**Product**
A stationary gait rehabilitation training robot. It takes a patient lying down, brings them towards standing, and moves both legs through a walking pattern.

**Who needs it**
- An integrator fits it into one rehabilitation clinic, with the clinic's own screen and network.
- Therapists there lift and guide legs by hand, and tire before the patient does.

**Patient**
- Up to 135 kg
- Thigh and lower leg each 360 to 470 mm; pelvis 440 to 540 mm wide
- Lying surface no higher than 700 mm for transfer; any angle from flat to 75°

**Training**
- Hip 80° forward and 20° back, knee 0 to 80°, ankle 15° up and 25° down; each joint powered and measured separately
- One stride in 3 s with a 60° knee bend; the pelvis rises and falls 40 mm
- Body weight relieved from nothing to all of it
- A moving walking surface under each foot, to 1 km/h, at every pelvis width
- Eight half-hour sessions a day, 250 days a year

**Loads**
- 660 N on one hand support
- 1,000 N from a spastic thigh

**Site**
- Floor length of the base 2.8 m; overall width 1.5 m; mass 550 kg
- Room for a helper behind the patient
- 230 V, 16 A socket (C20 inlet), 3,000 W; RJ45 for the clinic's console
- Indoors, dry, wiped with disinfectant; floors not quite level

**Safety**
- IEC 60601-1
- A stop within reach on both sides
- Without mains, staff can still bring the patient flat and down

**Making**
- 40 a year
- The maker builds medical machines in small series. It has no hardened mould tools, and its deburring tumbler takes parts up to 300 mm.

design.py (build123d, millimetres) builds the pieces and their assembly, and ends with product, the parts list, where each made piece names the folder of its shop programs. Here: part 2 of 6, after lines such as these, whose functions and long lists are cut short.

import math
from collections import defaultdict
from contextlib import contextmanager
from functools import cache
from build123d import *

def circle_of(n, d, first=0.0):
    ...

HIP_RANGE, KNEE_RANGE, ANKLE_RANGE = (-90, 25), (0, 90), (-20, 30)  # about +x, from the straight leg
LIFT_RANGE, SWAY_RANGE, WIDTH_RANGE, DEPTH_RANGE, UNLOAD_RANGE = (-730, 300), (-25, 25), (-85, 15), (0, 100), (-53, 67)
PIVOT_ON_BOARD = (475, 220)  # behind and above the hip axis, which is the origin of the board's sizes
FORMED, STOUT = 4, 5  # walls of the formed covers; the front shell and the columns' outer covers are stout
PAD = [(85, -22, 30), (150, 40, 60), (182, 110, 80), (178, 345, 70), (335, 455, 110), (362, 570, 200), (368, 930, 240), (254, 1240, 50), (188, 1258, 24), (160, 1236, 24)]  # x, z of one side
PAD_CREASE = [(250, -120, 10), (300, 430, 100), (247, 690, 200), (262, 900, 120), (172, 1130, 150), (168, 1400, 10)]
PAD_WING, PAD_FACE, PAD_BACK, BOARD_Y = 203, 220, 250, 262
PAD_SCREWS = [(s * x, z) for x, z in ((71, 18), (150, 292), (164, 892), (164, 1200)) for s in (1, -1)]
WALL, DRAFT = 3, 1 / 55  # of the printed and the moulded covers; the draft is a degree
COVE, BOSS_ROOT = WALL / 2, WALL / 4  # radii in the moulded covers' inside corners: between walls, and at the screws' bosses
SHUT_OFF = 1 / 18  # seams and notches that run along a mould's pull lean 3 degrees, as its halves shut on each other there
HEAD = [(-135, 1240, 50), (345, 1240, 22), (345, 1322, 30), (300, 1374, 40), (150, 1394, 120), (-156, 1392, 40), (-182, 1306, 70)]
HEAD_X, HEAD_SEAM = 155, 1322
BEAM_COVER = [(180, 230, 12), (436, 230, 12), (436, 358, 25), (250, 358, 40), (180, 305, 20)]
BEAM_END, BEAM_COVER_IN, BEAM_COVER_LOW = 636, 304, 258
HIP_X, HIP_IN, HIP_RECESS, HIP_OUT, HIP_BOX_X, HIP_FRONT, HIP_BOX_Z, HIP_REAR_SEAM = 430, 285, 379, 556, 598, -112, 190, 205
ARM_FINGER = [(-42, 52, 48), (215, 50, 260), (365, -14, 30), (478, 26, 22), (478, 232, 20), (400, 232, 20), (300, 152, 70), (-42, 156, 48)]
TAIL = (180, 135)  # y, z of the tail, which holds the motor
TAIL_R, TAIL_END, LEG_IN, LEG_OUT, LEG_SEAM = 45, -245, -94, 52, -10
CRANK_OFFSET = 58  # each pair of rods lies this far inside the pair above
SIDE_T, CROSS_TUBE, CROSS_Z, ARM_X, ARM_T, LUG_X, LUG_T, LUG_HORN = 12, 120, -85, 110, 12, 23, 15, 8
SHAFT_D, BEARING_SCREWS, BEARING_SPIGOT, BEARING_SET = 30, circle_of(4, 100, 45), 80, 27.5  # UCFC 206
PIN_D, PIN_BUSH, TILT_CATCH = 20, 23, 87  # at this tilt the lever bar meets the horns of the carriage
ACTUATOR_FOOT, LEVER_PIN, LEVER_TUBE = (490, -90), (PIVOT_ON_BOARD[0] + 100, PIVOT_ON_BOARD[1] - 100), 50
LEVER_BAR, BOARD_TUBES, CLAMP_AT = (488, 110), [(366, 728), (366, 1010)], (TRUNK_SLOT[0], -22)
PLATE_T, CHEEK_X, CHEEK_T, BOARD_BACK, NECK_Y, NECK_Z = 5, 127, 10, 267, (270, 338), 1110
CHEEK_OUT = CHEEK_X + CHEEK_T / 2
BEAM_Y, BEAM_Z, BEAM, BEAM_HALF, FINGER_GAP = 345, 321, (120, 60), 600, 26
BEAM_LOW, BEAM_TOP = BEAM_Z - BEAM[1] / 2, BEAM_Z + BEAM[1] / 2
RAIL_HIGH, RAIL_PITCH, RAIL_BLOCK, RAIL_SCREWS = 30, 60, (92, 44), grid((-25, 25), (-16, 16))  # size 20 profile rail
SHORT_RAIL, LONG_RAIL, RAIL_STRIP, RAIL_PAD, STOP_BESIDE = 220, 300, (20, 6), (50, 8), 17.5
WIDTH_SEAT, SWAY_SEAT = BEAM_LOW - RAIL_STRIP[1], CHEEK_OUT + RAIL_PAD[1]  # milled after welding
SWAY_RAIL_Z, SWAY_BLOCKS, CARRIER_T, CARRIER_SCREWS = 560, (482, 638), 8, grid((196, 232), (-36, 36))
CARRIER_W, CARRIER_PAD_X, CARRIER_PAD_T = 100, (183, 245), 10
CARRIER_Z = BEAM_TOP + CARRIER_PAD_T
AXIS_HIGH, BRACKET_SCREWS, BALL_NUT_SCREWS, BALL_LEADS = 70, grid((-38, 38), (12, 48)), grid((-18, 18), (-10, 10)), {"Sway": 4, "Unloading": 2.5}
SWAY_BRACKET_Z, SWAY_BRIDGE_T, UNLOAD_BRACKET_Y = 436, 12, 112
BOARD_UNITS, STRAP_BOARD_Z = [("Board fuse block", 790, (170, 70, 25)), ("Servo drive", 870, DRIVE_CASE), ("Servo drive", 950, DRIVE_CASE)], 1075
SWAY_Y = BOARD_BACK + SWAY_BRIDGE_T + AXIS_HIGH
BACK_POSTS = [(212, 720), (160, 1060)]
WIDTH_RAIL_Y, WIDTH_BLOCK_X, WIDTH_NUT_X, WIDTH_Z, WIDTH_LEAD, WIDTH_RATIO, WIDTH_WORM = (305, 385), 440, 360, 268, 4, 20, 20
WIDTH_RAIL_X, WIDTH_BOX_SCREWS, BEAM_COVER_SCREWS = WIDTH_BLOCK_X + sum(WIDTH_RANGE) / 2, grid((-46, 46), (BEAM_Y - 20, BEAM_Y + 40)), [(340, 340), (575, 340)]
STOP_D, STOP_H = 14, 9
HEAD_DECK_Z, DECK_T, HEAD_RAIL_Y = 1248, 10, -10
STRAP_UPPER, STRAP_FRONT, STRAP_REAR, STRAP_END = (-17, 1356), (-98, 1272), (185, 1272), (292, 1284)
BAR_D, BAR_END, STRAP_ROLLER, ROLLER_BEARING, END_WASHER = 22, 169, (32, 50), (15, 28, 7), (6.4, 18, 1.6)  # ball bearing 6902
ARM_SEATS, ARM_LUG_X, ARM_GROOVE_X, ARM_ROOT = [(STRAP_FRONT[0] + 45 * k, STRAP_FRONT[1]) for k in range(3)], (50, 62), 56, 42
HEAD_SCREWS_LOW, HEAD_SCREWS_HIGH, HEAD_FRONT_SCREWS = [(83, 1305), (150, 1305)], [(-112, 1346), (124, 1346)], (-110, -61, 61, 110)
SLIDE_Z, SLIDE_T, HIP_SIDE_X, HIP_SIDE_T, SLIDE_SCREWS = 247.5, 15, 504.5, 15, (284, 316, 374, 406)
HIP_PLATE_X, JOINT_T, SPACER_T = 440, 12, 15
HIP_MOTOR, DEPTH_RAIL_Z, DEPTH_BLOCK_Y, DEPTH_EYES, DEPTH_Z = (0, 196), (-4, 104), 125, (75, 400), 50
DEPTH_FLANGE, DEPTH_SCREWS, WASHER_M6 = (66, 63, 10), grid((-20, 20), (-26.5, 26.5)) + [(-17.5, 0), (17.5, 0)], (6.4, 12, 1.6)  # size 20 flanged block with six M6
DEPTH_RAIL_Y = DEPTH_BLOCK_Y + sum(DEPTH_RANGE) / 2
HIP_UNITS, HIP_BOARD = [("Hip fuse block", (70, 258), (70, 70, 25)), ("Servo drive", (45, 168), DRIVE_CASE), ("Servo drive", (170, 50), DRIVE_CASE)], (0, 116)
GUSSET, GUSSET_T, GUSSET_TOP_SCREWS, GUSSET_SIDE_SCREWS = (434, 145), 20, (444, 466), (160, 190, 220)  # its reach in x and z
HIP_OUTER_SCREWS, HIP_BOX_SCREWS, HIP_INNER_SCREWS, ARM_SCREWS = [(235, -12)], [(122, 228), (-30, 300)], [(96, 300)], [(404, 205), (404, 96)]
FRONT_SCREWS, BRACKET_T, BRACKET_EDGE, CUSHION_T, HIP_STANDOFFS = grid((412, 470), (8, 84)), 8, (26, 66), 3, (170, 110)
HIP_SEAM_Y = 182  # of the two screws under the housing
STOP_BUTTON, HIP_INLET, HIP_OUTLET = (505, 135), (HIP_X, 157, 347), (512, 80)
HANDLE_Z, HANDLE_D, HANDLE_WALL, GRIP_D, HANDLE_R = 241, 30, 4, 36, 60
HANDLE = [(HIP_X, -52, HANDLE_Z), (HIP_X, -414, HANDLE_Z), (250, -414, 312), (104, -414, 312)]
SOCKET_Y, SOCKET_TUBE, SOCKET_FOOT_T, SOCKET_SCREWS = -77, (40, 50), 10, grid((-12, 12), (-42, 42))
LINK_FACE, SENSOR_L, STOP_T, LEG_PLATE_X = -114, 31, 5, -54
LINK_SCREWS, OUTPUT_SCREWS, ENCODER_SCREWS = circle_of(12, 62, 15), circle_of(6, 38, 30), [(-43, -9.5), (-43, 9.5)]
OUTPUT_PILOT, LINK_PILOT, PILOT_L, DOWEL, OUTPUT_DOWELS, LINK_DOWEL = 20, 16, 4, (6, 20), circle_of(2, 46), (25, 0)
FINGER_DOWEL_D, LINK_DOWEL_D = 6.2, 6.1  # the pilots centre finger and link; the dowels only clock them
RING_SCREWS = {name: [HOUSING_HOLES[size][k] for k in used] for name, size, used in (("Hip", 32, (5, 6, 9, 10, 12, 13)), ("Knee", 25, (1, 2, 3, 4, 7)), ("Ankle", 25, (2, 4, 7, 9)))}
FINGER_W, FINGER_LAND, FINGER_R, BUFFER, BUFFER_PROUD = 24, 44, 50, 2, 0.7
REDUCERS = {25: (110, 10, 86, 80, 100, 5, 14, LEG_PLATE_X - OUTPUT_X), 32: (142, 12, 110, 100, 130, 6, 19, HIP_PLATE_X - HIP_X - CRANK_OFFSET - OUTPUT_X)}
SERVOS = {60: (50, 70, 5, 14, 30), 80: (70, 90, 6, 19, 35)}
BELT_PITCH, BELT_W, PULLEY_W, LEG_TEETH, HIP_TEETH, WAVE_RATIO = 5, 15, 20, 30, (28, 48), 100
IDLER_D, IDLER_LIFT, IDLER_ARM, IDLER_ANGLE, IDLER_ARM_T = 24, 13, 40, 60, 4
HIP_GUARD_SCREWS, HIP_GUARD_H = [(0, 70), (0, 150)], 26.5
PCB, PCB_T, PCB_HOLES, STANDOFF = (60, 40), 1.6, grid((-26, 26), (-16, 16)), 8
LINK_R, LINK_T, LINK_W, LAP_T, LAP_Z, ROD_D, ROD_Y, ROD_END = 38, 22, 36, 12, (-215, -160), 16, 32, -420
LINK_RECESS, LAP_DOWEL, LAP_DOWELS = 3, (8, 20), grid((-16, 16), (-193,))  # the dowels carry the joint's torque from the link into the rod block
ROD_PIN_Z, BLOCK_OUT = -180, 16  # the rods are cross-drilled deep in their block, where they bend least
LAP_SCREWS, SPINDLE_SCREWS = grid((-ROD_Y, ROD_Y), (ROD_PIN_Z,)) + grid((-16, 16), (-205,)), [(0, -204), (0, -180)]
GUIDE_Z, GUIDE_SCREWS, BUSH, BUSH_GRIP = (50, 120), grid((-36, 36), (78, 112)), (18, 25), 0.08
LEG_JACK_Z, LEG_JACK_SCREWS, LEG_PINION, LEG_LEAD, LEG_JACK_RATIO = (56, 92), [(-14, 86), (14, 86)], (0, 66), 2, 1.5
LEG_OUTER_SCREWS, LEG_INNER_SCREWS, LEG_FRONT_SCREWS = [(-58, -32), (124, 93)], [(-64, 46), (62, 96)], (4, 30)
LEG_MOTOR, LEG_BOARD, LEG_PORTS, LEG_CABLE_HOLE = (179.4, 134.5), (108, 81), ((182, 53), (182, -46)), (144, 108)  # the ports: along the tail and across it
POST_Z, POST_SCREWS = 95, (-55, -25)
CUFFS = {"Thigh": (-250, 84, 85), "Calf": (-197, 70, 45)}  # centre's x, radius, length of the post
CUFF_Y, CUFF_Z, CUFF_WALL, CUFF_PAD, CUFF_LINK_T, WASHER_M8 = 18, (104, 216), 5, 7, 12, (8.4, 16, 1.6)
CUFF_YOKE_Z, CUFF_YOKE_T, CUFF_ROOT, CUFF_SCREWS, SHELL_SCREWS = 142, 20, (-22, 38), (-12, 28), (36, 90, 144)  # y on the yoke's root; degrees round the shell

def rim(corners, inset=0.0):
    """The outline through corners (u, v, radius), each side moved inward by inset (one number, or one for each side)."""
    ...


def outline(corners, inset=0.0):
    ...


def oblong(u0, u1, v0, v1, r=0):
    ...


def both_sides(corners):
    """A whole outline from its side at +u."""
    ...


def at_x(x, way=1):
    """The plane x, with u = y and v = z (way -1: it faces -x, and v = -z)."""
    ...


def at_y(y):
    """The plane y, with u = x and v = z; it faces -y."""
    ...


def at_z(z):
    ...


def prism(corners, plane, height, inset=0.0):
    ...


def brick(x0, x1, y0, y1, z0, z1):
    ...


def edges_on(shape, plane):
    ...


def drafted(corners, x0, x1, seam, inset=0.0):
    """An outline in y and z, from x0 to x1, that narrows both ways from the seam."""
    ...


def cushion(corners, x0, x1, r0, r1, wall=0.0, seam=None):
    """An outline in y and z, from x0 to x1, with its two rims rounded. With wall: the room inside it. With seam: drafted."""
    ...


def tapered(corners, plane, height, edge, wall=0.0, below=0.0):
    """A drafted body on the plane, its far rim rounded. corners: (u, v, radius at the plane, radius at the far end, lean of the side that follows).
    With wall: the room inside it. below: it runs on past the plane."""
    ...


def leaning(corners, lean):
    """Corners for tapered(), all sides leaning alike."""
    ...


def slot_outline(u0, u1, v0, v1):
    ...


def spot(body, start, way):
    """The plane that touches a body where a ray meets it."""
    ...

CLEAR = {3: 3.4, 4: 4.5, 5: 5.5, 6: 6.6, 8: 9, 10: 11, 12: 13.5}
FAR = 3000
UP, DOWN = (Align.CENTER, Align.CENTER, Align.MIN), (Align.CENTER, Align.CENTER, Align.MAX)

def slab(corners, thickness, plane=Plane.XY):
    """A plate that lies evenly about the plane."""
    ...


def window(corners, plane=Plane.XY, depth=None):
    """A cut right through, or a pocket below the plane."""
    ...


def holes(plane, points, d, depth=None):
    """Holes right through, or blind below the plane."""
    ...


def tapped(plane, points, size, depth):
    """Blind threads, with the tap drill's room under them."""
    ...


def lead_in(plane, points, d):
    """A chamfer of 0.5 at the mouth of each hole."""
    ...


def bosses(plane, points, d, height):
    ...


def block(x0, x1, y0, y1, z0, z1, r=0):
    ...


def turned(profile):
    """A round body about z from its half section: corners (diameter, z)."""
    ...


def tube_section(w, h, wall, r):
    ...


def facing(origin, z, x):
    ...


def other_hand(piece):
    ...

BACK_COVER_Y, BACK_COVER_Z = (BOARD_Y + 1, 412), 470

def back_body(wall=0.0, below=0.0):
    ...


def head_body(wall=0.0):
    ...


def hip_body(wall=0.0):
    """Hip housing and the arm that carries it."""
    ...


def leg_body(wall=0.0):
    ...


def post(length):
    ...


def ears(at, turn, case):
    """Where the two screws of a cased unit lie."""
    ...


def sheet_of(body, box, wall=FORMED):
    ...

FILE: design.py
@cache
def make_lever_lug():
    reach, rise = LEVER_PIN[0] - LEVER_BAR[0] - LEVER_TUBE / 2, LEVER_BAR[1] - LEVER_PIN[1]
    with BuildPart() as part:
        slab([(-reach, rise - 24), (27, -27, 24), (27, 27, 24), (-12, 27, 24), (-reach, rise + 24)], LUG_T, Plane.YZ)
        holes(Plane.YZ, [(0, 0)], PIN_BUSH)
    return part.part


PIN_SHANK, PIN_GRIP = PIN_D - 0.04, 2 * LUG_X + LUG_T + 0.5


@cache
def make_clevis_pin():
    d = PIN_SHANK
    with BuildPart() as part:
        turned([(0, -5), (27, -5), (28, -4.5), (28, 0), (d, 0), (d, PIN_GRIP - 1), (d - 2, PIN_GRIP), (0, PIN_GRIP)])
        tapped(at_z(PIN_GRIP), [(0, 0)], 10, 18)
    return part.part


@cache
def make_tilt_shaft():
    half, d = CHEEK_OUT - 0.2, SHAFT_D - 0.04
    with BuildPart() as part:
        turned([(0, -half), (d - 2, -half), (d, 1 - half), (d, half - 1), (d - 2, half), (0, half)])
        for s in (1, -1):
            tapped(facing((0, 0, s * half), (0, 0, s), (1, 0, 0)), [(0, 0)], 10, 20)
    return part.part


@cache
def make_shaft_cap():
    with BuildPart() as part:
        Cylinder(21, 5, align=UP)
        holes(Plane.XY, [(0, 0)], CLEAR[10])
    return part.part


# ---- board: one weldment; the origin is on the hip axis, the board upright
def rail_holes(length):
    n = (length - 20) // RAIL_PITCH + 1
    return [RAIL_PITCH * (k - (n - 1) / 2) for k in range(n)]


@cache
def make_board_cheek():
    """The beam and the width spindle stay a finger's gap from the ends of their window. The board plate's weld ends below the neck."""
    y0, y1 = BEAM_Y - BEAM[0] / 2 - 4, BEAM_Y + BEAM[0] / 2 + 5
    low, lowest, high = BEAM_LOW + SWAY_RANGE[0] - FINGER_GAP, WIDTH_Z - 8 + SWAY_RANGE[0] - FINGER_GAP, BEAM_TOP + SWAY_RANGE[1] + FINGER_GAP
    front, rear = NECK_Y
    with BuildPart() as part:
        slab([(BOARD_BACK, 0), (330, 0, 20), (522, 72, 20), (522, 262, 40), (478, 392, 80), (398, 462, 60), (398, 1060, 80), (rear, 1170, 60), (rear, 1316, 24), (268, 1366, 40),
              (140, 1382, 60), (-140, 1382, 20), (-160, 1306, 40), (-122, HEAD_DECK_Z, 20), (front, HEAD_DECK_Z, 20), (front, NECK_Z + 30, 60), (BOARD_BACK, NECK_Z)], CHEEK_T, Plane.YZ)
        window([(y0, low, 6), (y0 + 24, low, 6), (y0 + 24, lowest, 8), (y1, lowest, 8), (y1, high, 8), (y0, high, 8)], Plane.YZ)
        window([(292, 40, 14), (420, 85, 20), (420, 170, 20), (292, 170, 14)], Plane.YZ)
        window(oblong(292, 366, 780, 960, 14), Plane.YZ)
        window(oblong(STRAP_UPPER[0] + UNLOAD_RANGE[0] - BAR_D / 2, STRAP_UPPER[0] + UNLOAD_RANGE[1] + BAR_D / 2, STRAP_UPPER[1] - 12, STRAP_UPPER[1] + 12, 8), Plane.YZ)
        holes(Plane.YZ, [PIVOT_ON_BOARD], SHAFT_D)
        holes(Plane.YZ, ARM_SEATS + [STRAP_REAR, STRAP_END], BAR_D)
        holes(Plane.YZ, [(BEAM_Y, SWAY_RAIL_Z + z) for z in rail_holes(LONG_RAIL)] + [(BEAM_Y + s * STOP_BESIDE, SWAY_RAIL_Z) for s in (1, -1)], 10)  # room for the tap under the rail pad
        holes(Plane.YZ, HEAD_SCREWS_LOW + HEAD_SCREWS_HIGH, 4)
    return part.part


@cache
def make_rail_pad():
    """It is welded on a cheek, and then milled flat for the sway rail."""
    with BuildPart() as part:
        block(-LONG_RAIL / 2, LONG_RAIL / 2, -RAIL_PAD[0] / 2, RAIL_PAD[0] / 2, 0, RAIL_PAD[1])
        holes(Plane.XY, [(x, 0) for x in rail_holes(LONG_RAIL)] + [(0, STOP_BESIDE)], 5)
    return part.part


@cache
def make_arm_lug():
    """It holds the inner end of a front strap arm, in any of its three places."""
    with BuildPart() as part:
        low = HEAD_DECK_Z + DECK_T
        slab([(ARM_SEATS[0][0] - 22, low), (ARM_SEATS[-1][0] + 22, low), (ARM_SEATS[-1][0] + 22, low + 38, 14), (ARM_SEATS[0][0] - 22, low + 38, 14)], ARM_LUG_X[1] - ARM_LUG_X[0], Plane.YZ)
        holes(Plane.YZ, ARM_SEATS, BAR_D)
        holes(at_z(low + 38), [(0, y) for y, _ in ARM_SEATS], 5, low + 38 - STRAP_FRONT[1])
    return part.part


BOARD_EARS = [p for _, z, case in BOARD_UNITS for p in ears((0, z), 0, case)]
BOARD_PLATE = both_sides([(95, -4, 20), (166, 100, 30), (166, 560, 40), (236, 670, 30), (236, 770, 30), (182, 1000, 60), (186, 1226, 16)])


@cache
def make_board_plate():
    with BuildPart() as part:
        slab(BOARD_PLATE, PLATE_T, Plane.XZ)
        for z0, z1 in ((50, 400), (520, 730), (1115, 1190)):
            window(oblong(-98, 98, z0, z1, 30), Plane.XZ)
        holes(Plane.XZ, PAD_SCREWS, 5)
        holes(Plane.XZ, BOARD_EARS, 4)
        holes(Plane.XZ, [(u, STRAP_BOARD_Z + v) for u, v in PCB_HOLES], 3)
    return part.part


@cache
def make_board_tube():
    with BuildPart() as part:
        extrude(at_x(CHEEK_T / 2 - CHEEK_X) * tube_section(LEVER_TUBE, LEVER_TUBE, 3, 6), amount=2 * CHEEK_X - CHEEK_T)
        holes(at_z(LEVER_TUBE / 2), [(80, 0)], 7, 5)  # vent for welding
    return part.part


@cache
def make_lever_bar():
    with BuildPart() as part:
        Box(2 * CHEEK_X - CHEEK_T, LEVER_TUBE, LEVER_TUBE)
    return part.part


@cache
def make_sway_bridge():
    """It carries the sway screw's bracket, and with it beam, legs and patient, from cheek to cheek."""
    half = CHEEK_X - CHEEK_T / 2
    with BuildPart() as part:
        slab(oblong(-half, half, SWAY_BRACKET_Z - 12, SWAY_BRACKET_Z + 72, 2), SWAY_BRIDGE_T, Plane.XZ)
        holes(Plane.XZ, [(u, SWAY_BRACKET_Z + v) for u, v in BRACKET_SCREWS], 6)
    return part.part


BAR_SET_SCREW = (0, STRAP_REAR[0])


@cache
def make_head_deck():
    half = CHEEK_X - CHEEK_T / 2
    with BuildPart() as part:
        slab(oblong(-half, half, -122, STRAP_REAR[0] + 12, 2), DECK_T)
        for s in (1, -1):
            window(oblong(s * 88 - 17, s * 88 + 17, -96, 160, 16))
        holes(Plane.XY, [(0, HEAD_RAIL_Y + y) for y in rail_holes(SHORT_RAIL)] + [BAR_SET_SCREW], 5)
        holes(Plane.XY, [(u, UNLOAD_BRACKET_Y + v) for u, v in BRACKET_SCREWS], 6)
    return part.part


@cache
def make_back_post():
    return post(BACK_COVER_Y[1] - FORMED - BOARD_BACK)


@cache
def make_pad_board():
    with BuildPart() as part:
        slab(both_sides(PAD), BOARD_Y - PAD_BACK, Plane.XZ)
        holes(Plane.XZ, PAD_SCREWS, 7)
        holes(Plane.XZ, BOARD_EARS, 7)  # room for the tips of screws
    return part.part


@cache
def make_back_pad():
    with BuildPart() as part:
        add(tapered(leaning(both_sides(PAD), 4), at_y(PAD_BACK), PAD_BACK - PAD_WING, 13))
        add(tapered([(u, v, r, r, -75) for u, v, r in both_sides(PAD_CREASE)], at_y(PAD_FACE), PAD_FACE - PAD_WING + 1, 0), mode=Mode.SUBTRACT)
        with Locations(*[at_y(PAD_BACK).location * Pos(*p) for p in PAD_SCREWS]):
            Cone(12, 19, PAD_BACK - PAD_WING + 1, align=UP, mode=Mode.SUBTRACT)
    return part.part


BACK_NOTCH, BACK_NOTCH_DEEP = oblong(-CHEEK_OUT - 8, CHEEK_OUT + 8, 1186, 1300, 10), 82


@cache
def make_back_cover():
    with BuildPart() as part:
        add(sheet_of(back_body, brick(-FAR, FAR, BACK_COVER_Y[0], FAR, BACK_COVER_Z, FAR)))
        window(BACK_NOTCH, at_y(BACK_COVER_Y[0]), BACK_NOTCH_DEEP)
        holes(Plane.XZ, [(s * x, z) for s in (1, -1) for x, z in BACK_POSTS], 7)
    return part.part


# ---- head
YOKE_Z = HEAD_DECK_Z + DECK_T + RAIL_HIGH
UNLOAD_Z = HEAD_DECK_Z + DECK_T + AXIS_HIGH


@cache
def make_unloading_yoke():
    """The origin is on the rail block's face."""
    bar, axis = STRAP_UPPER[1] - YOKE_Z, UNLOAD_Z - YOKE_Z
    with BuildPart() as part:
        slab([(-33, 0), (33, 0), (33, 8), (17, 8), (17, bar + 17), (-17, bar + 17), (-17, 8), (-33, 8)], 52, Plane.YZ)
        holes(Plane.XZ, [(0, axis)], 28.5)
        holes(Plane.YZ, [(0, bar)], BAR_D)
        holes(at_z(8), [(v, u) for u, v in RAIL_SCREWS], CLEAR[5], 8)
        tapped(facing((0, 17, axis), (0, 1, 0), (1, 0, 0)), BALL_NUT_SCREWS, 5, 12)
        holes(at_z(bar + 17), [(0, 0)], 6, 10)
    return part.part


JOURNAL_END = BAR_END + STRAP_ROLLER[1] + 0.2


def journal(s=1):
    """The half section of a bar's end: a shoulder for the inner ring, the journal and its lead-in."""
    d, bore = BAR_D - 0.04, ROLLER_BEARING[0] - 0.01
    return [(u, s * z) for u, z in ((d, BAR_END - 1.5), (d - 1, BAR_END - 1), (18, BAR_END - 1), (18, BAR_END), (bore, BAR_END), (bore, JOURNAL_END - 0.5), (bore - 1, JOURNAL_END), (0, JOURNAL_END))]


@cache
def make_strap_bar():
    """It runs through the head from side to side: one in the yoke, one for the rear rollers and one for the load cells."""
    with BuildPart() as part:
        turned(journal(-1)[::-1] + journal())
        for s in (1, -1):
            tapped(facing((0, 0, s * JOURNAL_END), (0, 0, s), (1, 0, 0)), [(0, 0)], 6, 14)
    return part.part


ARM_GROOVE = (19, 6)  # for its set screw


@cache
def make_strap_arm():
    """It goes through the cheek into the lug behind."""
    d, (floor, width) = BAR_D - 0.04, ARM_GROOVE
    z0, z1 = ARM_GROOVE_X - width / 2, ARM_GROOVE_X + width / 2
    with BuildPart() as part:
        turned([(0, ARM_ROOT), (d - 2, ARM_ROOT), (d, ARM_ROOT + 1), (d, z0), (floor, z0), (floor, z1), (d, z1), *journal()])
        tapped(at_z(JOURNAL_END), [(0, 0)], 6, 14)
    return part.part


ROLLER_SEAT = (25, ROLLER_BEARING[1] - 0.02, ROLLER_BEARING[2], 0.3)  # core, seat, its depth, lead-in


@cache
def make_strap_roller():
    (d, length), (core, seat, deep, lead) = STRAP_ROLLER, ROLLER_SEAT
    half = [(core, deep), (seat, deep), (seat, lead), (seat + 2 * lead, 0), (d - 1, 0), (d, 0.5)]
    with BuildPart() as part:
        turned(half + [(u, length - z) for u, z in half[::-1]])
    return part.part


def angle_section(long, short, t, r):
    """A bent strip: the outside corner at the origin, the long leg along +v, the short one along +u."""
    return [(0, 0, r + t), (short, 0), (short, t), (t, t, r), (t, long), (0, long)]


GUARD, GUARD_HOLE = (56, 36, 2, 2.5, 26), 24  # roof, leg, thickness, inside radius, width


@cache
def make_strap_guard():
    with BuildPart() as part:
        slab(angle_section(*GUARD[:4]), GUARD[4], Plane.XZ)
        holes(Plane.XY, [(GUARD_HOLE, 0)], CLEAR[6])
    return part.part


def screw_wells(plane, points, root=0):
    """The room for each cover screw's head and its driver, from the floor of its boss outward."""
    floor = plane.offset(WALL)
    wells = [Solid.make_cone(4.75, 4.75 + 200 * DRAFT, 200, Plane(floor.from_local_coords(p), z_dir=plane.z_dir)) for p in points]
    return [well.fillet(root, edges_on(well, floor)) if root else well for well in wells]


def seat_screws(plane, points, skin, root=0):
    """Hollow bosses for M4 screws, from the plane on which they seat out to the skin. root: the radius at the wall and round the floor."""
    def on_boss(point):
        at = plane.to_local_coords(point)
        return at.Z > WALL and any(abs(math.dist((at.X, at.Y), p) - 7 - DRAFT * at.Z) < 1e-3 for p in points)
    for p in points:
        add(Solid.make_cone(7, 7 + 200 * DRAFT, 200, Plane(plane.from_local_coords(p), z_dir=plane.z_dir)) & skin)
    if root:
        fillet([e for e in edges() if all(on_boss(e @ t) for t in (0, 0.5, 1))], root)
    holes(plane.offset(WALL), points, CLEAR[4], WALL + 1)
    add(screw_wells(plane, points, root), mode=Mode.SUBTRACT)


def head_front():
    """The plane that touches the head's front just above the seam."""
    hit = spot(head_body(0.0), (0, -FAR, HEAD_SEAM + 12), (0, 1, 0))
    return facing(hit.origin, hit.z_dir, (1, 0, 0))


def head_half(region, screws):
    add((head_body(0.0).cut(head_body(WALL)) & region).solid())
    for s in (1, -1):
        seat_screws(at_x(s * CHEEK_OUT, s), [(y, s * z) for y, z in screws], head_body(1.0))


@cache
def make_lower_head_cover():
    with BuildPart() as part:
        head_half(brick(-FAR, FAR, -FAR, 236, 0, HEAD_SEAM), HEAD_SCREWS_LOW)
        add(brick(-120, 120, -FAR, -140, HEAD_SEAM - 14, HEAD_SEAM) & head_body(1.0).cut(head_body(9.0)))
        add(brick(-120, 120, -FAR, -140, HEAD_SEAM - 1, HEAD_SEAM + 22) & head_body(WALL).cut(head_body(9.0)))  # tongue for the front screws
        holes(head_front(), [(x, 0) for x in HEAD_FRONT_SCREWS], 2.2, 12)
        window(slot_outline(ARM_SEATS[0][0] - 13, ARM_SEATS[-1][0] + 13, STRAP_FRONT[1] - 13, STRAP_FRONT[1] + 13), Plane.YZ)
        holes(Plane.YZ, [STRAP_REAR], 26)
        holes(at_z(HEAD_DECK_Z), [BAR_SET_SCREW], 6, 12)
    return part.part


@cache
def make_upper_head_cover():
    with BuildPart() as part:
        head_half(prism([(-400, HEAD_SEAM + 1), (237, HEAD_SEAM + 1), (237, 1262), (400, 1262), (400, 1500), (-400, 1500)], at_x(-300), 600), HEAD_SCREWS_HIGH)
        holes(head_front().offset(1), [(x, 0) for x in HEAD_FRONT_SCREWS], 3.4, 6)
        window(slot_outline(STRAP_UPPER[0] + UNLOAD_RANGE[0] - 14, STRAP_UPPER[0] + UNLOAD_RANGE[1] + 14, STRAP_UPPER[1] - 13, STRAP_UPPER[1] + 13), Plane.YZ)
        holes(Plane.YZ, [STRAP_END], 31)
        holes(at_z(HEAD[-2][1] + 5), [(0, STRAP_UPPER[0])], 7, 12)  # for the yoke's set screw
    return part.part


# ---- hip beam
def width_stops():
    return [(WIDTH_BLOCK_X + end + s * (RAIL_BLOCK[0] + STOP_D) / 2, WIDTH_RAIL_Y[0] + STOP_BESIDE) for end, s in zip(WIDTH_RANGE, (-1, 1))]


def rail_stop(height):
    with BuildPart() as part:
        Cylinder(STOP_D / 2, height, align=UP)
        holes(Plane.XY, [(0, 0)], CLEAR[5])
    return part.part


@cache
def make_width_stop():
    return rail_stop(STOP_H + RAIL_STRIP[1])


@cache
def make_sway_stop():
    return rail_stop(STOP_H)


@cache
def make_rail_strip():
    """It is welded under the beam, and then milled flat with its neighbour for a pair of width rails."""
    with BuildPart() as part:
        block(-SHORT_RAIL / 2, SHORT_RAIL / 2, -RAIL_STRIP[0] / 2, RAIL_STRIP[0] / 2, 0, RAIL_STRIP[1])
        holes(Plane.XY, [(x, 0) for x in rail_holes(SHORT_RAIL)], 5)
    return part.part


@cache
def make_hip_beam():
    top, under = at_z(BEAM[1] / 2), facing((0, 0, -BEAM[1] / 2), (0, 0, -1), (-1, 0, 0))
    pair = lambda points: [(s * x, y - BEAM_Y) for s in (1, -1) for x, y in points]
    screw = (0, SWAY_Y - BEAM_Y)
    with BuildPart() as part:
        extrude(at_x(-BEAM_HALF) * tube_section(*BEAM, 5, 10), amount=2 * BEAM_HALF)
        holes(under, pair([(WIDTH_RAIL_X + x, y) for x in rail_holes(SHORT_RAIL) for y in WIDTH_RAIL_Y]), 7, 7)  # room for the tips of screws
        holes(under, pair(width_stops()) + [(x, y - BEAM_Y) for x, y in WIDTH_BOX_SCREWS], 5, 7)
        holes(top, pair([(x, BEAM_Y + y) for x, y in CARRIER_SCREWS]), 10, 7)  # room for the tips of screws
        holes(top, pair(BEAM_COVER_SCREWS), 4, 7)
        holes(top, [screw], 19, 7)
        holes(top, [(u, screw[1] + v) for u, v in BALL_NUT_SCREWS], 5, 7)
    return part.part


CARRIER_X = SWAY_SEAT + RAIL_HIGH
CARRIER = (SWAY_BLOCKS[1] + 38 - CARRIER_Z, CARRIER_PAD_X[1] - CARRIER_X, CARRIER_T, 10, CARRIER_W)


@cache
def make_carrier_pad():
    """It is welded on the beam along both its corners, and takes a carrier's screws"""
    with BuildPart() as part:
        block(*CARRIER_PAD_X, -CARRIER_W / 2, CARRIER_W / 2, 0, CARRIER_PAD_T, 3)
        holes(Plane.XY, CARRIER_SCREWS, 8)
    return part.part


@cache
def make_beam_carrier():
    with BuildPart() as part:
        slab(angle_section(*CARRIER[:4]), CARRIER[4], Plane.XZ)
        holes(Plane.XY, [(x - CARRIER_X, y) for x, y in CARRIER_SCREWS], CLEAR[8])
        holes(Plane.YZ, [(v, z + u - CARRIER_Z) for z in SWAY_BLOCKS for u, v in RAIL_SCREWS], CLEAR[5])
    return part.part

@cache
def make_left_beam_cover():
    skin = lambda wall: cushion(BEAM_COVER, BEAM_COVER_IN - 20, BEAM_END, 0, 10, wall)
    with BuildPart() as part:
        add(skin(0).cut(skin(WALL)) & brick(BEAM_COVER_IN, FAR, 0, FAR, BEAM_COVER_LOW, FAR))
        extrude(at_x(BEAM_END - 20) * outline([(196, 240), (420, 240), (404, 292, 10), (226, 292, 10)]), amount=30, mode=Mode.SUBTRACT)
        seat_screws(at_z(BEAM_TOP), BEAM_COVER_SCREWS, skin(1))
    return part.part


@cache
def make_right_beam_cover():
    return other_hand(make_left_beam_cover())


# ---- hip arm and hip drive
SIDE_IN, SIDE_OUT = HIP_SIDE_X - HIP_SIDE_T / 2, HIP_SIDE_X + HIP_SIDE_T / 2
SIDE_FRONT, SIDE_TOP = HIP_FRONT + WALL + CUSHION_T + BRACKET_T, SLIDE_Z - SLIDE_T / 2
SLIDE_HOLES = [(WIDTH_BLOCK_X + u, y - BEAM_Y + v) for y in WIDTH_RAIL_Y for u, v in RAIL_SCREWS] + [(WIDTH_NUT_X, v) for v in (-20, 20)]
SLIDE_SUNK = 5


@cache
def make_slide_plate():
    with BuildPart() as part:
        slab([(WIDTH_NUT_X - 24, -33, 8), (400, -73, 12), (522, -73, 8), (522, 73, 8), (400, 73, 12), (WIDTH_NUT_X - 24, 33, 8)], SLIDE_T)
        holes(Plane.XY, SLIDE_HOLES, CLEAR[5])
        holes(at_z(SLIDE_SUNK - SLIDE_T / 2), SLIDE_HOLES, 10, SLIDE_SUNK)
        holes(Plane.XY, [(HIP_SIDE_X, y - BEAM_Y) for y in SLIDE_SCREWS] + [(x, 0) for x in GUSSET_TOP_SCREWS], CLEAR[8])
        holes(at_z(SLIDE_T / 2), [(x, 0) for x in GUSSET_TOP_SCREWS], 14, 8)  # their heads pass under the width spindle
    return part.part


@cache
def make_hip_gusset():
    """It takes the moment of the foot, which stands 330 inside the side plate, into the slide plate."""
    x, z = GUSSET
    with BuildPart() as part:
        slab([(SIDE_IN, z), (SIDE_IN, SIDE_TOP), (x, SIDE_TOP), (x, SIDE_TOP - 28, 10), (SIDE_IN - 27, z, 10)], GUSSET_T, Plane.XZ)
        tapped(at_z(SIDE_TOP), [(u, 0) for u in GUSSET_TOP_SCREWS], 8, 20)
        tapped(at_x(SIDE_IN), [(0, v) for v in GUSSET_SIDE_SCREWS], 8, 17)
    return part.part


@cache
def make_hip_side_plate():
    with BuildPart() as part:
        slab([(SIDE_FRONT, 2, 3), (40, -24, 20), (300, -24, 20), (424, 24, 10), (424, SIDE_TOP, 3), (268, SIDE_TOP, 3), (236, 164, 20), (140, 164, 20), (140, 316, 20), (SIDE_FRONT, 316, 12),
              (SIDE_FRONT, 184, 10), (-36, 176, 14), (-36, 100, 14), (SIDE_FRONT, 92, 3)], HIP_SIDE_T, Plane.YZ)
        window([(-56, 22, 14), (56, 6, 14), (56, 116, 14), (-2, 116, 14)], Plane.YZ)
        holes(Plane.YZ, [(334, 125)], 24)  # the depth actuator's cable
        holes(Plane.YZ, [(DEPTH_RAIL_Y + y, z) for y in rail_holes(SHORT_RAIL) for z in DEPTH_RAIL_Z], 5)
        holes(Plane.YZ, [p for _, at, case in HIP_UNITS for p in ears(at, 0, case)] + HIP_OUTER_SCREWS + HIP_BOX_SCREWS + HIP_INNER_SCREWS + ARM_SCREWS, 4)
        holes(Plane.YZ, [(DEPTH_EYES[1], DEPTH_Z)] + [(SOCKET_Y + u, HANDLE_Z + v) for u, v in SOCKET_SCREWS] + [(BEAM_Y, z) for z in GUSSET_SIDE_SCREWS], CLEAR[8])
        tapped(at_z(SIDE_TOP), [(0, y) for y in SLIDE_SCREWS], 8, 18)
        tapped(at_y(SIDE_FRONT), [(0, z) for z in BRACKET_EDGE], 5, 14)
    return part.part


def pulley_r(teeth):
    return teeth * BELT_PITCH / math.pi / 2 - 0.57  # HTD 5M


def belt_wheels(motor, teeth):
    """Reducer's pulley, idler and motor's pulley as (y, z, radius), counter-clockwise. The idler lies inside the belt, half way along."""
    way, (small, large) = Vector(*motor).normalized(), [pulley_r(n) for n in teeth]
    at = Vector(*motor) / 2 + Vector(way.Y, -way.X) * ((small + large - IDLER_D) / 2 + IDLER_LIFT)
    return (0, 0, large), (at.X, at.Y, IDLER_D / 2), (*motor, small)


def tensioner_screw(motor, teeth):
    at = Vector(*belt_wheels(motor, teeth)[1][:2]) + Vector(*motor).normalized().rotate(Axis.Z, IDLER_ANGLE) * IDLER_ARM
    return at.X, at.Y


def joint_holes(size, motor, flange, teeth, board, turn):
    """What the reducer, the motor, the belt's tensioner and the amplifier board need in a joint's plate."""
    _, _, _, pilot, circle, screw, _, _ = REDUCERS[size]
    holes(Plane.YZ, [(0, 0)], pilot)
    holes(Plane.YZ, circle_of(8, circle, 22.5), screw)
    holes(Plane.YZ, [motor], SERVOS[flange][0])
    holes(Plane.YZ, [(motor[0] + u, motor[1] + v) for u, v in circle_of(4, SERVOS[flange][1], 45 + turn)], SERVOS[flange][2])
    holes(Plane.YZ, [tensioner_screw(motor, teeth)], 5)
    holes(Plane.YZ, board_holes(board, turn), 3)


def board_holes(at, turn):
    c, s = math.cos(math.radians(turn)), math.sin(math.radians(turn))
    return [(at[0] + u * c - v * s, at[1] + u * s + v * c) for u, v in PCB_HOLES]


TAIL_TURN = math.degrees(math.atan2(TAIL[1], TAIL[0]))


@cache
def make_hip_drive_plate():
    with BuildPart() as part:
        slab([(-74, -74, 72), (60, -74, 50), (85, -41, 20), (164, -41, 10), (164, 141, 10), (46, 141, 20), (46, 240, 12), (-46, 240, 12), (-46, 110, 40), (-74, 50, 60)], JOINT_T, Plane.YZ)
        joint_holes(32, HIP_MOTOR, 80, HIP_TEETH, HIP_BOARD, 0)
        holes(Plane.YZ, [(DEPTH_BLOCK_Y + u, z + v) for z in DEPTH_RAIL_Z for u, v in DEPTH_SCREWS], CLEAR[6])
        holes(Plane.YZ, HIP_GUARD_SCREWS, 4)
        holes(Plane.YZ, [(DEPTH_EYES[0], DEPTH_Z)], 8)
    return part.part


def hull(wheels, grow=0.0):
    """The face round wheels (y, z, radius) that follow each other counter-clockwise."""
    normals, edges = [], []
    for a, b in zip(wheels, wheels[1:] + wheels[:1]):
        run = Vector(b[0] - a[0], b[1] - a[1])
        normals.append(run.normalized().rotate(Axis.Z, -math.degrees(math.acos((a[2] - b[2]) / run.length))))
    on = lambda wheel, way: Vector(*wheel[:2]) + way * (wheel[2] + grow)
    for k, wheel in enumerate(wheels):
        start, end = normals[k - 1], normals[k]
        wrap = math.degrees(math.atan2(start.cross(end).Z, start.dot(end))) % 360
        edges += [Edge.make_three_point_arc(on(wheel, start), on(wheel, start.rotate(Axis.Z, wrap / 2)), on(wheel, end)), Edge.make_line(on(wheel, end), on(wheels[(k + 1) % len(wheels)], end))]
    return Face(Wire(edges))


HIP_WHEELS = belt_wheels(HIP_MOTOR, HIP_TEETH)


@cache
def make_hip_belt_guard():
    """It keeps fingers that come through the slot behind the hip disc from the belt"""
    wheels = (*HIP_WHEELS, (-HIP_WHEELS[1][0], *HIP_WHEELS[1][1:]))  # it serves on both sides
    with BuildPart() as part:
        extrude(hull(wheels, 7.5), amount=HIP_GUARD_H, dir=(0, 0, 1))
        fillet(part.edges().group_by(Axis.Z)[-1], 2)
        extrude(hull(wheels, 5.5), amount=HIP_GUARD_H - 2, dir=(0, 0, 1), mode=Mode.SUBTRACT)
        bosses(Plane.XY, HIP_GUARD_SCREWS, 12, HIP_GUARD_H)
        holes(Plane.XY, HIP_GUARD_SCREWS, CLEAR[4])
        holes(at_z(HIP_GUARD_H), HIP_GUARD_SCREWS, 8, HIP_GUARD_H - 22)
    return part.part


@cache
def make_block_spacer():
    with BuildPart() as part:
        slab(oblong(-30, 30, -34, 34, 3), SPACER_T, Plane.YZ)
        holes(Plane.YZ, DEPTH_SCREWS, CLEAR[6])
    return part.part


@cache
def make_handle_socket():
    """The handle passes through both its walls, and is welded to each. The origin is on the handle's axis."""
    with BuildPart() as part:
        extrude(at_x(-24) * tube_section(*SOCKET_TUBE, 3, 6), amount=SIDE_IN - SOCKET_FOOT_T - HIP_X + 24)
        holes(Plane.XZ, [(0, 0)], HANDLE_D)
    return part.part


@cache
def make_handle_foot():
    with BuildPart() as part:
        slab(oblong(-24, 24, -54, 54, 8), SOCKET_FOOT_T, Plane.YZ)
        holes(Plane.YZ, SOCKET_SCREWS, 8)
    return part.part


def handle_path(skip=0.0):
    start = Vector(HANDLE[0]) + Vector(0, -skip, 0)
    return FilletPolyline(start, *HANDLE[1:], radius=HANDLE_R, mode=Mode.PRIVATE).wire()


def along_handle(outer, inner, skip):
    with BuildLine():
        path = handle_path(skip)
    with BuildPart() as part:
        sweep(Plane(path @ 0, z_dir=path % 0) * Face(Wire.make_circle(outer / 2), [Wire.make_circle(inner / 2)]), path)
    return part.part


@cache
def make_left_handle():
    return along_handle(HANDLE_D, HANDLE_D - 2 * HANDLE_WALL, 0)


@cache
def make_right_handle():
    return other_hand(make_left_handle())


@cache
def make_left_grip():
    return along_handle(GRIP_D, HANDLE_D - 1, HANDLE[0][1] - HIP_FRONT + 1)  # stretched onto the tube


@cache
def make_right_grip():
    return other_hand(make_left_grip())


@cache
def make_cover_bracket():
    with BuildPart() as part:
        slab(oblong(403, SIDE_OUT + 4, -45, 45, 5), BRACKET_T, Plane.XZ)
        holes(Plane.XZ, [(x, z - sum(BRACKET_EDGE) / 2) for x, z in FRONT_SCREWS], 4)
        edge = [(HIP_SIDE_X, z - sum(BRACKET_EDGE) / 2) for z in BRACKET_EDGE]
        holes(Plane.XZ, edge, CLEAR[5])
        holes(at_y(-BRACKET_T / 2), edge, 10.5, 3)
    return part.part


@cache
def hip_shell():
    return hip_body(0.0).cut(hip_body(WALL)).solid()


# what each cover takes of the hip's skin, seen along x on the housing's flat side
ARM_SHARE = [*ARM_FINGER[:3], (365, -80), (520, -80), (520, 270), (186, 270), (186, 179), (163, 156), ARM_FINGER[-1]]
TOP_SHARE = [(-200, HIP_BOX_Z + 1), (152, HIP_BOX_Z + 1), (152, 110), (240, 110), (240, 400), (-200, 400)]
INNER_SHARE = [(-200, -200), (HIP_REAR_SEAM, -200), (HIP_REAR_SEAM, 44), (179, 44), (179, 400), (-200, 400)]
WHOLE_SHARE = oblong(-210, 530, -210, 410)
# cover: the outer half (1) or the inner one, its share, and the shares that it leaves to its neighbours, each with the seam's gap
HIP_SHARES = {"inner hip": (-1, INNER_SHARE, []), "inner arm": (-1, WHOLE_SHARE, [(INNER_SHARE, 1)]), "outer arm": (1, ARM_SHARE, []),
              "top hip": (1, TOP_SHARE, [(ARM_SHARE, 1)]), "outer hip": (1, WHOLE_SHARE, [(ARM_SHARE, 4), (TOP_SHARE, 1)])}
HIP_SEATS = {"inner hip": (at_x(SIDE_IN - HIP_STANDOFFS[0], -1), [(y, -z) for y, z in HIP_INNER_SCREWS]), "outer hip": (at_x(SIDE_OUT), HIP_OUTER_SCREWS), "top hip": (at_x(SIDE_OUT), HIP_BOX_SCREWS),
             "inner arm": (at_x(SIDE_IN - HIP_STANDOFFS[0], -1), [(y, -z) for y, z in ARM_SCREWS]), "outer arm": (at_x(SIDE_OUT + HIP_STANDOFFS[1]), ARM_SCREWS)}
STOP_SEAT = (STOP_BUTTON[0], -FAR, STOP_BUTTON[1]), (0, 1, 0)


def hip_front(x):
    return HIP_FRONT + DRAFT * abs(x - HIP_X)


@cache
def hip_seam(way):
    """The seat of a screw under the housing: in the outer cover (way 1), or in the inner one."""
    return spot(hip_body(0.0), (HIP_X + way * (LEG_FRONT_SCREWS[1] - LEG_FRONT_SCREWS[0]) / 2, HIP_SEAM_Y, -FAR), (0, 0, 1))


def seam_normal():
    return (hip_seam(1).z_dir + hip_seam(-1).z_dir).normalized()


def hip_share(corners, way, gap=0.0, beyond=100):
    """A share of the outer half (way 1) or the inner one. It narrows from the seam to just past the housing's flat side, and runs on straight beyond."""
    seam, side = HIP_X + 0.5 * way, (HIP_OUT if way > 0 else HIP_RECESS) + 2 * way
    levels = [(seam, SHUT_OFF * abs(side - seam)), (side, 0), *[(side + way * beyond, 0)] * bool(beyond)]
    return Solid.make_loft([at_x(x) * rim(corners, -gap - wider) for x, wider in levels], ruled=True)


def hip_room(name):
    """The room that a cover is cut from."""
    way, share, others = HIP_SHARES[name]
    return hip_share(share, way).cut(*[hip_share(corners, way, gap, 110) for corners, gap in others]).solid() if others else hip_share(share, way)


def hip_neighbours(name):
    """The room of a cover's neighbours, as far out as they meet it."""
    way, _, others = HIP_SHARES[name]
    return [hip_share(corners, way, gap, 0) for corners, gap in others]


def hip_cover(name):
    add((hip_shell() & hip_room(name)).solid())
    seat_screws(*HIP_SEATS[name], hip_body(1.0), BOSS_ROOT)


def notch(seat, d):
    """A round way through a wall at a seam, which runs on outward."""
    return Solid.make_cylinder(d / 2, 250, seat.offset(-10))


def hip_ways():
    """For the handle, and for the cables from the board."""
    return [notch(facing((HIP_X, HIP_FRONT, HANDLE_Z), (0, -1, 0), (1, 0, 0)), HANDLE_D + 3), notch(facing(HIP_INLET, (0, 1, 1), (1, 0, 0)).offset(-2), 30)]


def side_plate_way():
    front, rear, end = 262, 428, SIDE_OUT + 2
    wider = SHUT_OFF * (end - HIP_X)
    return [prism([(HIP_X, front - wider), (end, front, 5), (end, rear, 5), (HIP_X, rear + wider)], at_z(SIDE_TOP - 14), 100)]


@cache
def make_left_inner_hip_cover():
    with BuildPart() as part:
        hip_cover("inner hip")
        window(slot_outline(DEPTH_RANGE[0] - 42, DEPTH_RANGE[1] + 42, -42, 42), at_x(HIP_X), 80)
        holes(at_y(HIP_FRONT - 1), [p for p in FRONT_SCREWS if p[0] < HIP_X], CLEAR[4], 7)
        holes(Plane(hip_seam(-1).origin, z_dir=seam_normal()).offset(1), [(0, 0)], 3.4, 6)
        add(hip_ways(), mode=Mode.SUBTRACT)
    return part.part


@cache
def make_left_outer_hip_cover():
    with BuildPart() as part:
        hip_cover("outer hip")
        holes(at_y(HIP_FRONT - 1), [p for p in FRONT_SCREWS if p[0] > HIP_X], CLEAR[4], 7)
        holes(Plane(hip_seam(1).origin, z_dir=seam_normal()).offset(1), [(0, 0)], 3.4, 6)
        holes(spot(hip_body(0.0), *STOP_SEAT).offset(1), [(0, 0)], 22.5, 6)
        holes(at_z(-80), [HIP_OUTLET], 28, 40)  # the leg's cables
    return part.part


@cache
def make_left_top_hip_cover():
    with BuildPart() as part:
        hip_cover("top hip")
        add(hip_ways(), mode=Mode.SUBTRACT)
    return part.part


@cache
def make_left_inner_arm_cover():
    with BuildPart() as part:
        hip_cover("inner arm")
    return part.part


@cache
def make_left_outer_arm_cover():
    with BuildPart() as part:
        hip_cover("outer arm")
        add(side_plate_way(), mode=Mode.SUBTRACT)
    return part.part


@cache
def make_right_inner_hip_cover():
    return other_hand(make_left_inner_hip_cover())


@cache
def make_right_outer_hip_cover():
    return other_hand(make_left_outer_hip_cover())


@cache
def make_right_top_hip_cover():
    return other_hand(make_left_top_hip_cover())


@cache
def make_right_inner_arm_cover():
    return other_hand(make_left_inner_arm_cover())


@cache
def make_right_outer_arm_cover():
    return other_hand(make_left_outer_arm_cover())


# ---- what all six joints share: z along the axis toward the link, x along the link
FINGER_TIP = FINGER_W / 2 - BUFFER


@cache
def make_stop_finger():
    with BuildPart() as part:
        Cylinder(29.5, STOP_T)
        slab(oblong(20, FINGER_LAND, -FINGER_W / 2, FINGER_W / 2, 1), STOP_T)
        slab(oblong(20, FINGER_R, -FINGER_TIP, FINGER_TIP, 2), STOP_T)
        holes(Plane.XY, OUTPUT_SCREWS, CLEAR[8])
        holes(Plane.XY, [(0, 0)], OUTPUT_PILOT)
        holes(Plane.XY, OUTPUT_DOWELS, FINGER_DOWEL_D)
    return part.part


@cache
def make_stop_buffer():
    """It stands a little proud of the finger: it is squeezed by a quarter, and then the finger's steel flank takes the blow."""
    half, root = FINGER_W / 2 + BUFFER_PROUD, FINGER_LAND + 0.3
    with BuildPart() as part:
        slab([(root, -half), (FINGER_R + BUFFER, -half, 2), (FINGER_R + BUFFER, half, 2), (root, half), (root, FINGER_TIP), (FINGER_R, FINGER_TIP, 2), (FINGER_R, -FINGER_TIP, 2), (root, -FINGER_TIP)], STOP_T - 1)
    return part.part


def stop_ring(name, ends, d):
    """An open ring. The finger runs in its gap, and the buffer meets its ends half a degree past the range."""
    lo, hi, half = -ends[1] - 0.5, -ends[0] + 0.5, FINGER_W / 2 + BUFFER_PROUD
    with BuildPart() as part:
        Cylinder(d / 2, STOP_T)
        Cylinder(30.6, STOP_T, mode=Mode.SUBTRACT)
        with Locations(Rot(0, 0, lo)):
            Cylinder(d, STOP_T, arc_size=hi - lo, align=(None, None, Align.CENTER), mode=Mode.SUBTRACT)
        for angle in (lo, hi):
            window(oblong(20, d, -half, half), Plane.XY.rotated((0, 0, angle)))
        holes(Plane.XY, RING_SCREWS[name], CLEAR[5])
        holes(Plane.XY, ENCODER_SCREWS, 3)
    return part.part


@cache
def make_hip_stop_ring():
    return stop_ring("Hip", HIP_RANGE, 114)


@cache
def make_knee_stop_ring():
    return stop_ring("Knee", KNEE_RANGE, 108)


@cache
def make_ankle_stop_ring():
    return stop_ring("Ankle", ANKLE_RANGE, 108)


@cache
def make_amplifier_board():
    with BuildPart() as part:
        block(-PCB[0] / 2, PCB[0] / 2, -PCB[1] / 2, PCB[1] / 2, 0, PCB_T)
        holes(Plane.XY, PCB_HOLES, 3.2)
    return part.part


# ---- thigh and shank: the origin is on the upper joint's axis, in the plane of the rods
LINK_OUT = LINK_FACE + CRANK_OFFSET
LINK_IN = LINK_OUT - LINK_T
LINK_POCKET = [(LINK_IN + 5, -48, 4.5), (LINK_IN + 5, -128.5, 12), (-34, -156, 4.5), (-27, -146, 4.5), (LINK_OUT - 5, -122, 20), (LINK_OUT - 5, -48, 4.5)]


@cache
def make_cranked_link():
    side = [(LINK_IN, 50), (LINK_IN, -131, 20), (-12 - LAP_T, -169, 8), (-12 - LAP_T, LAP_Z[0]), (-12, LAP_Z[0]), (-12, -149, 12), (LINK_OUT, -118, 14), (LINK_OUT, 50)]
    front = [(44, LAP_Z[0], 4), (44, -160, 6), (LINK_W / 2, -146, 12), (LINK_W / 2, -20)]
    with BuildPart() as part:
        slab(both_sides(front), 200, Plane.YZ)
        bosses(at_x(-100), [(0, 0)], 2 * LINK_R, 200)
        fillet(part.edges().filter_by(Axis.X).filter_by(lambda e: abs(abs(e.center().Y) - LINK_W / 2) < 0.1 and -40 < e.center().Z < -25), 12)
        extrude(at_y(60) * outline(side), amount=120, mode=Mode.INTERSECT)
        window(LINK_POCKET, at_y(-LINK_W / 2 - 30), 30 + LINK_RECESS)
        window(LINK_POCKET, at_y(LINK_W / 2 - LINK_RECESS), 30 + LINK_RECESS)
        holes(Plane.YZ, LINK_SCREWS, CLEAR[5])
        holes(at_x(LINK_IN, -1), LINK_SCREWS, 9, 7)
        holes(Plane.YZ, [(0, 0)], 10.5)
        holes(at_x(LINK_OUT), [(0, 0)], LINK_PILOT, PILOT_L + 1)
        holes(Plane.YZ, [(LINK_DOWEL[1], -LINK_DOWEL[0])], LINK_DOWEL_D)
        holes(Plane.YZ, LAP_SCREWS, CLEAR[5])
        holes(Plane.YZ, SPINDLE_SCREWS, CLEAR[4])
        holes(Plane.YZ, LAP_DOWELS, LAP_DOWEL[0])
    return part.part


@cache
def make_rod_block():
    under = facing((0, 0, LAP_Z[0]), (0, 0, -1), (-1, 0, 0))
    with BuildPart() as part:
        block(-12, BLOCK_OUT, -45, 45, *LAP_Z, 4)
        holes(under, [(0, -ROD_Y), (0, ROD_Y)], ROD_D)
        holes(under, [(0, 0)], 14)
        lead_in(under, [(0, -ROD_Y), (0, ROD_Y)], ROD_D)
        lead_in(under, [(0, 0)], 14)
        holes(at_x(-12, -1), [(y, -z) for y, z in LAP_SCREWS], CLEAR[5], 12)
        holes(at_x(-12, -1), [(y, -z) for y, z in SPINDLE_SCREWS], CLEAR[4], 12)
        holes(at_x(-12, -1), [(y, -z) for y, z in LAP_DOWELS], LAP_DOWEL[0], LAP_DOWEL[1] / 2 + 1)
        holes(at_x(BLOCK_OUT), LAP_SCREWS, 5, BLOCK_OUT)
        holes(at_x(BLOCK_OUT), SPINDLE_SCREWS, 4, BLOCK_OUT)
    return part.part


@cache
def make_leg_rod():
    d, top = ROD_D - 0.04, LAP_Z[1] - 1
    with BuildPart() as part:
        turned([(0, ROD_END), (d - 2, ROD_END), (d, ROD_END + 1), (d, top - 1), (d - 2, top), (0, top)])
        holes(Plane.YZ, [(0, ROD_PIN_Z)], 5.2)
    return part.part


# ---- knee and ankle module: the origin is on the joint's axis, in the plane of the rods
PLATE_OUT = LEG_PLATE_X + JOINT_T


@cache
def make_joint_plate():
    with BuildPart() as part:
        slab([(-74, -72, 60), (50, -72, 50), (76, 14, 40), (231, 128, 30), (187, 186, 30), (84, 119, 40), (-74, 117, 22)], JOINT_T, Plane.YZ)
        joint_holes(25, LEG_MOTOR, 60, (LEG_TEETH, LEG_TEETH), LEG_BOARD, TAIL_TURN)
        holes(Plane.YZ, GUIDE_SCREWS, CLEAR[6])
        holes(Plane.YZ, [LEG_CABLE_HOLE], 24)
        holes(Plane.YZ, [(y, POST_Z) for y in POST_SCREWS], 8)
        holes(Plane.YZ, LEG_OUTER_SCREWS + LEG_INNER_SCREWS, 4)
    return part.part


@cache
def make_guide_block():
    with BuildPart() as part:
        block(PLATE_OUT, 13, -46, 46, *GUIDE_Z)
        window(oblong(-60, 60, GUIDE_Z[0] - 5, 70), at_x(-14), 30)  # the belt passes here
        window([(-21, 30), (21, 30), (21, LEG_JACK_Z[1] + 2, 5), (8, LEG_JACK_Z[1] + 2), (8, 130), (-8, 130), (-8, LEG_JACK_Z[1] + 2), (-21, LEG_JACK_Z[1] + 2, 5)], at_x(13), 27)
        holes(Plane.XY, [(0, -ROD_Y), (0, ROD_Y)], BUSH[0])
        for end in (at_z(GUIDE_Z[1]), facing((0, 0, GUIDE_Z[0]), (0, 0, -1), (-1, 0, 0))):
            lead_in(end, [(0, -ROD_Y), (0, ROD_Y)], BUSH[0])
        tapped(at_x(PLATE_OUT, -1), [(y, -z) for y, z in GUIDE_SCREWS], 6, 15)
        tapped(at_x(-14), LEG_JACK_SCREWS, 4, 12)
    return part.part


@cache
def leg_shell():
    return leg_body(0.0).cut(leg_body(WALL)).solid()


def on_tail(x, along, across):
    """A point in a knee or ankle, measured along its tail and across it."""
    return Vector(x, 0, 0) + Vector(0, *TAIL).normalized() * along + Vector(0, -TAIL[1], TAIL[0]).normalized() * across


@cache
def leg_ports():
    """The seats of two grommets on the seam: the cables come in on top of the tail, and leave under it."""
    hits = [spot(leg_body(0.0), on_tail(LEG_SEAM + 0.1, along, 3 * across), on_tail(0, 0, -across)) for along, across in LEG_PORTS]
    return [facing((LEG_SEAM, hit.origin.Y, hit.origin.Z), (0, hit.z_dir.Y, hit.z_dir.Z), (1, 0, 0)) for hit in hits]


LEG_SEATS = {"inner leg": (at_x(LEG_PLATE_X, -1), [(y, -z) for y, z in LEG_INNER_SCREWS]), "outer leg": (at_x(PLATE_OUT), LEG_OUTER_SCREWS)}
LUG = (28, 44, 6)


def leg_room(name):
    return brick(*((LEG_SEAM + 0.5, 300) if name == "outer leg" else (-300, LEG_SEAM - 0.5)), -300, 300, -300, 300)


def leg_ways(name):
    """For the two grommets, and in the outer cover for the rods and the spindle."""
    def rod_way(y, half):
        wider = half + SHUT_OFF * (half - LEG_SEAM)
        return prism([(LEG_SEAM, y - wider), (half, y - half, half - 0.5), (half, y + half, half - 0.5), (LEG_SEAM, y + wider)], at_z(110), 150)
    return [notch(seat, 26) for seat in leg_ports()] + [rod_way(y, half) for y, half in ((-ROD_Y, 9.5), (0, 8.5), (ROD_Y, 9.5)) if name == "outer leg"]


def leg_cover(name):
    add((leg_shell() & leg_room(name)).solid())
    seat_screws(*LEG_SEATS[name], leg_body(1.0), BOSS_ROOT)
    add(leg_ways(name), mode=Mode.SUBTRACT)


@cache
def make_left_inner_leg_cover():
    with BuildPart() as part:
        leg_cover("inner leg")
        holes(at_x(LEG_PLATE_X), [(0, 0)], 2 * LINK_R + 6, 60)
        window(oblong(POST_SCREWS[0] - 11, POST_SCREWS[1] + 11, POST_Z - 11, POST_Z + 11, 3), at_x(LEG_PLATE_X), 60)
    return part.part


@cache
def make_left_outer_leg_cover():
    with BuildPart() as part:
        leg_cover("outer leg")
        holes(at_y(-90), [(LEG_SEAM + 9, z) for z in LEG_FRONT_SCREWS], 3.4, 6)
        holes(at_z(-60), [(8, -ROD_Y)], 24, 40)
        add(drafted([(-42, 46, 6), (6, 40, 20), (40, 14, 8), (66, 62, 10), (30, 88, 20), (-42, 88, 6)], LEG_OUT - 13, LEG_OUT + 1, LEG_OUT - 13), mode=Mode.SUBTRACT)  # for the crank and its counter
    return part.part


@cache
def make_crank_bezel():
    """It shuts the crank's window round the counter, and keeps fingers from the belt."""
    y, z = LEG_PINION
    with BuildPart() as part:
        slab([(-50, 38, 8), (2, 32, 10), (42, 4, 10), (68, 48, 6), (38, 90, 10), (-50, 94, 8)], WALL, Plane.YZ)
        window(oblong(y - 37, y + 14, z - 16, z + 16, 5), Plane.YZ)
    return part.part


@cache
def make_cover_lug():
    """It lies behind a seam and takes two screws. In a knee or ankle it is cemented into the inner cover."""
    with BuildPart() as part:
        slab(oblong(-LUG[0] / 2, LUG[0] / 2, -LUG[1] / 2, LUG[1] / 2, 3), LUG[2], Plane.XZ)
        holes(Plane.XZ, [(9, z - sum(LEG_FRONT_SCREWS) / 2) for z in LEG_FRONT_SCREWS], 2.2)
    return part.part


@cache
def make_right_inner_leg_cover():
    return other_hand(make_left_inner_leg_cover())


@cache
def make_right_outer_leg_cover():
    return other_hand(make_left_outer_leg_cover())


# ---- cuffs
def cuff_post(length):
    with BuildPart() as part:
        block(-25, 25, -10, 10, 0, length, 2.5)
        holes(Plane.XY, [(y - sum(POST_SCREWS) / 2, 0) for y in POST_SCREWS], CLEAR[8])
    return part.part


@cache
def make_thigh_cuff_post():
    return cuff_post(CUFFS["Thigh"][2])


@cache
def make_calf_cuff_post():
    return cuff_post(CUFFS["Calf"][2])


@cache
def make_cuff_link():
    front, rear, top = CUFF_Y + CUFF_ROOT[0], CUFF_Y + CUFF_ROOT[1], CUFF_YOKE_Z + CUFF_YOKE_T / 2
    with BuildPart() as part:
        slab([(-78, POST_Z - 20, 18), (rear, POST_Z - 20, 24), (rear, top, 6), (front, top, 6), (front, POST_Z + 20, 14), (-78, POST_Z + 20, 18)], CUFF_LINK_T, Plane.YZ)
        window(slot_outline(POST_SCREWS[0] - 9, CUFF_Y - 4, POST_Z - 4.3, POST_Z + 4.3), Plane.YZ)  # sets the cuff forward or back
        holes(Plane.YZ, [(CUFF_Y + y, CUFF_YOKE_Z) for y in CUFF_SCREWS], CLEAR[6])
    return part.part


def cuff_reach(name):
    """From a cuff's axis to its link."""
    x, _, length = CUFFS[name]
    return LEG_PLATE_X - length - CUFF_LINK_T - x


def shell_seats(r, z=0):
    """Where the screws of a cuff's shell lie at a radius; each plane faces the leg."""
    return [Plane(Vector(r, 0, z).rotate(Axis.Z, a), z_dir=Vector(-1, 0, 0).rotate(Axis.Z, a)) for a in SHELL_SCREWS]


def cuff_yoke(name):
    """It reaches round the back of the shell, and takes the leg's force to the link"""
    r, reach, low = CUFFS[name][1], cuff_reach(name), -CUFF_YOKE_T / 2
    with BuildPart() as part:
        with Locations(Pos(3, 3, low)):
            Cylinder(r + 11, CUFF_YOKE_T, arc_size=162, align=(None, None, Align.MIN))
        block(r - 20, reach, *CUFF_ROOT, low, low + CUFF_YOKE_T, 2)
        holes(Plane.XY, [(0, 0)], 2 * r)
        fillet(part.edges().filter_by(Axis.Z).filter_by_position(Axis.Y, CUFF_ROOT[1] - 0.01, CUFF_ROOT[1] + 0.01).sort_by(Axis.X)[0], 6)
        holes(at_x(reach), [(y, 0) for y in CUFF_SCREWS], 6, 30)
        for seat in shell_seats(r - 1):
            holes(seat, [(0, 0)], 5, 20)
    return part.part


@cache
def make_thigh_cuff_yoke():
    return cuff_yoke("Thigh")


@cache
def make_calf_cuff_yoke():
    return cuff_yoke("Calf")
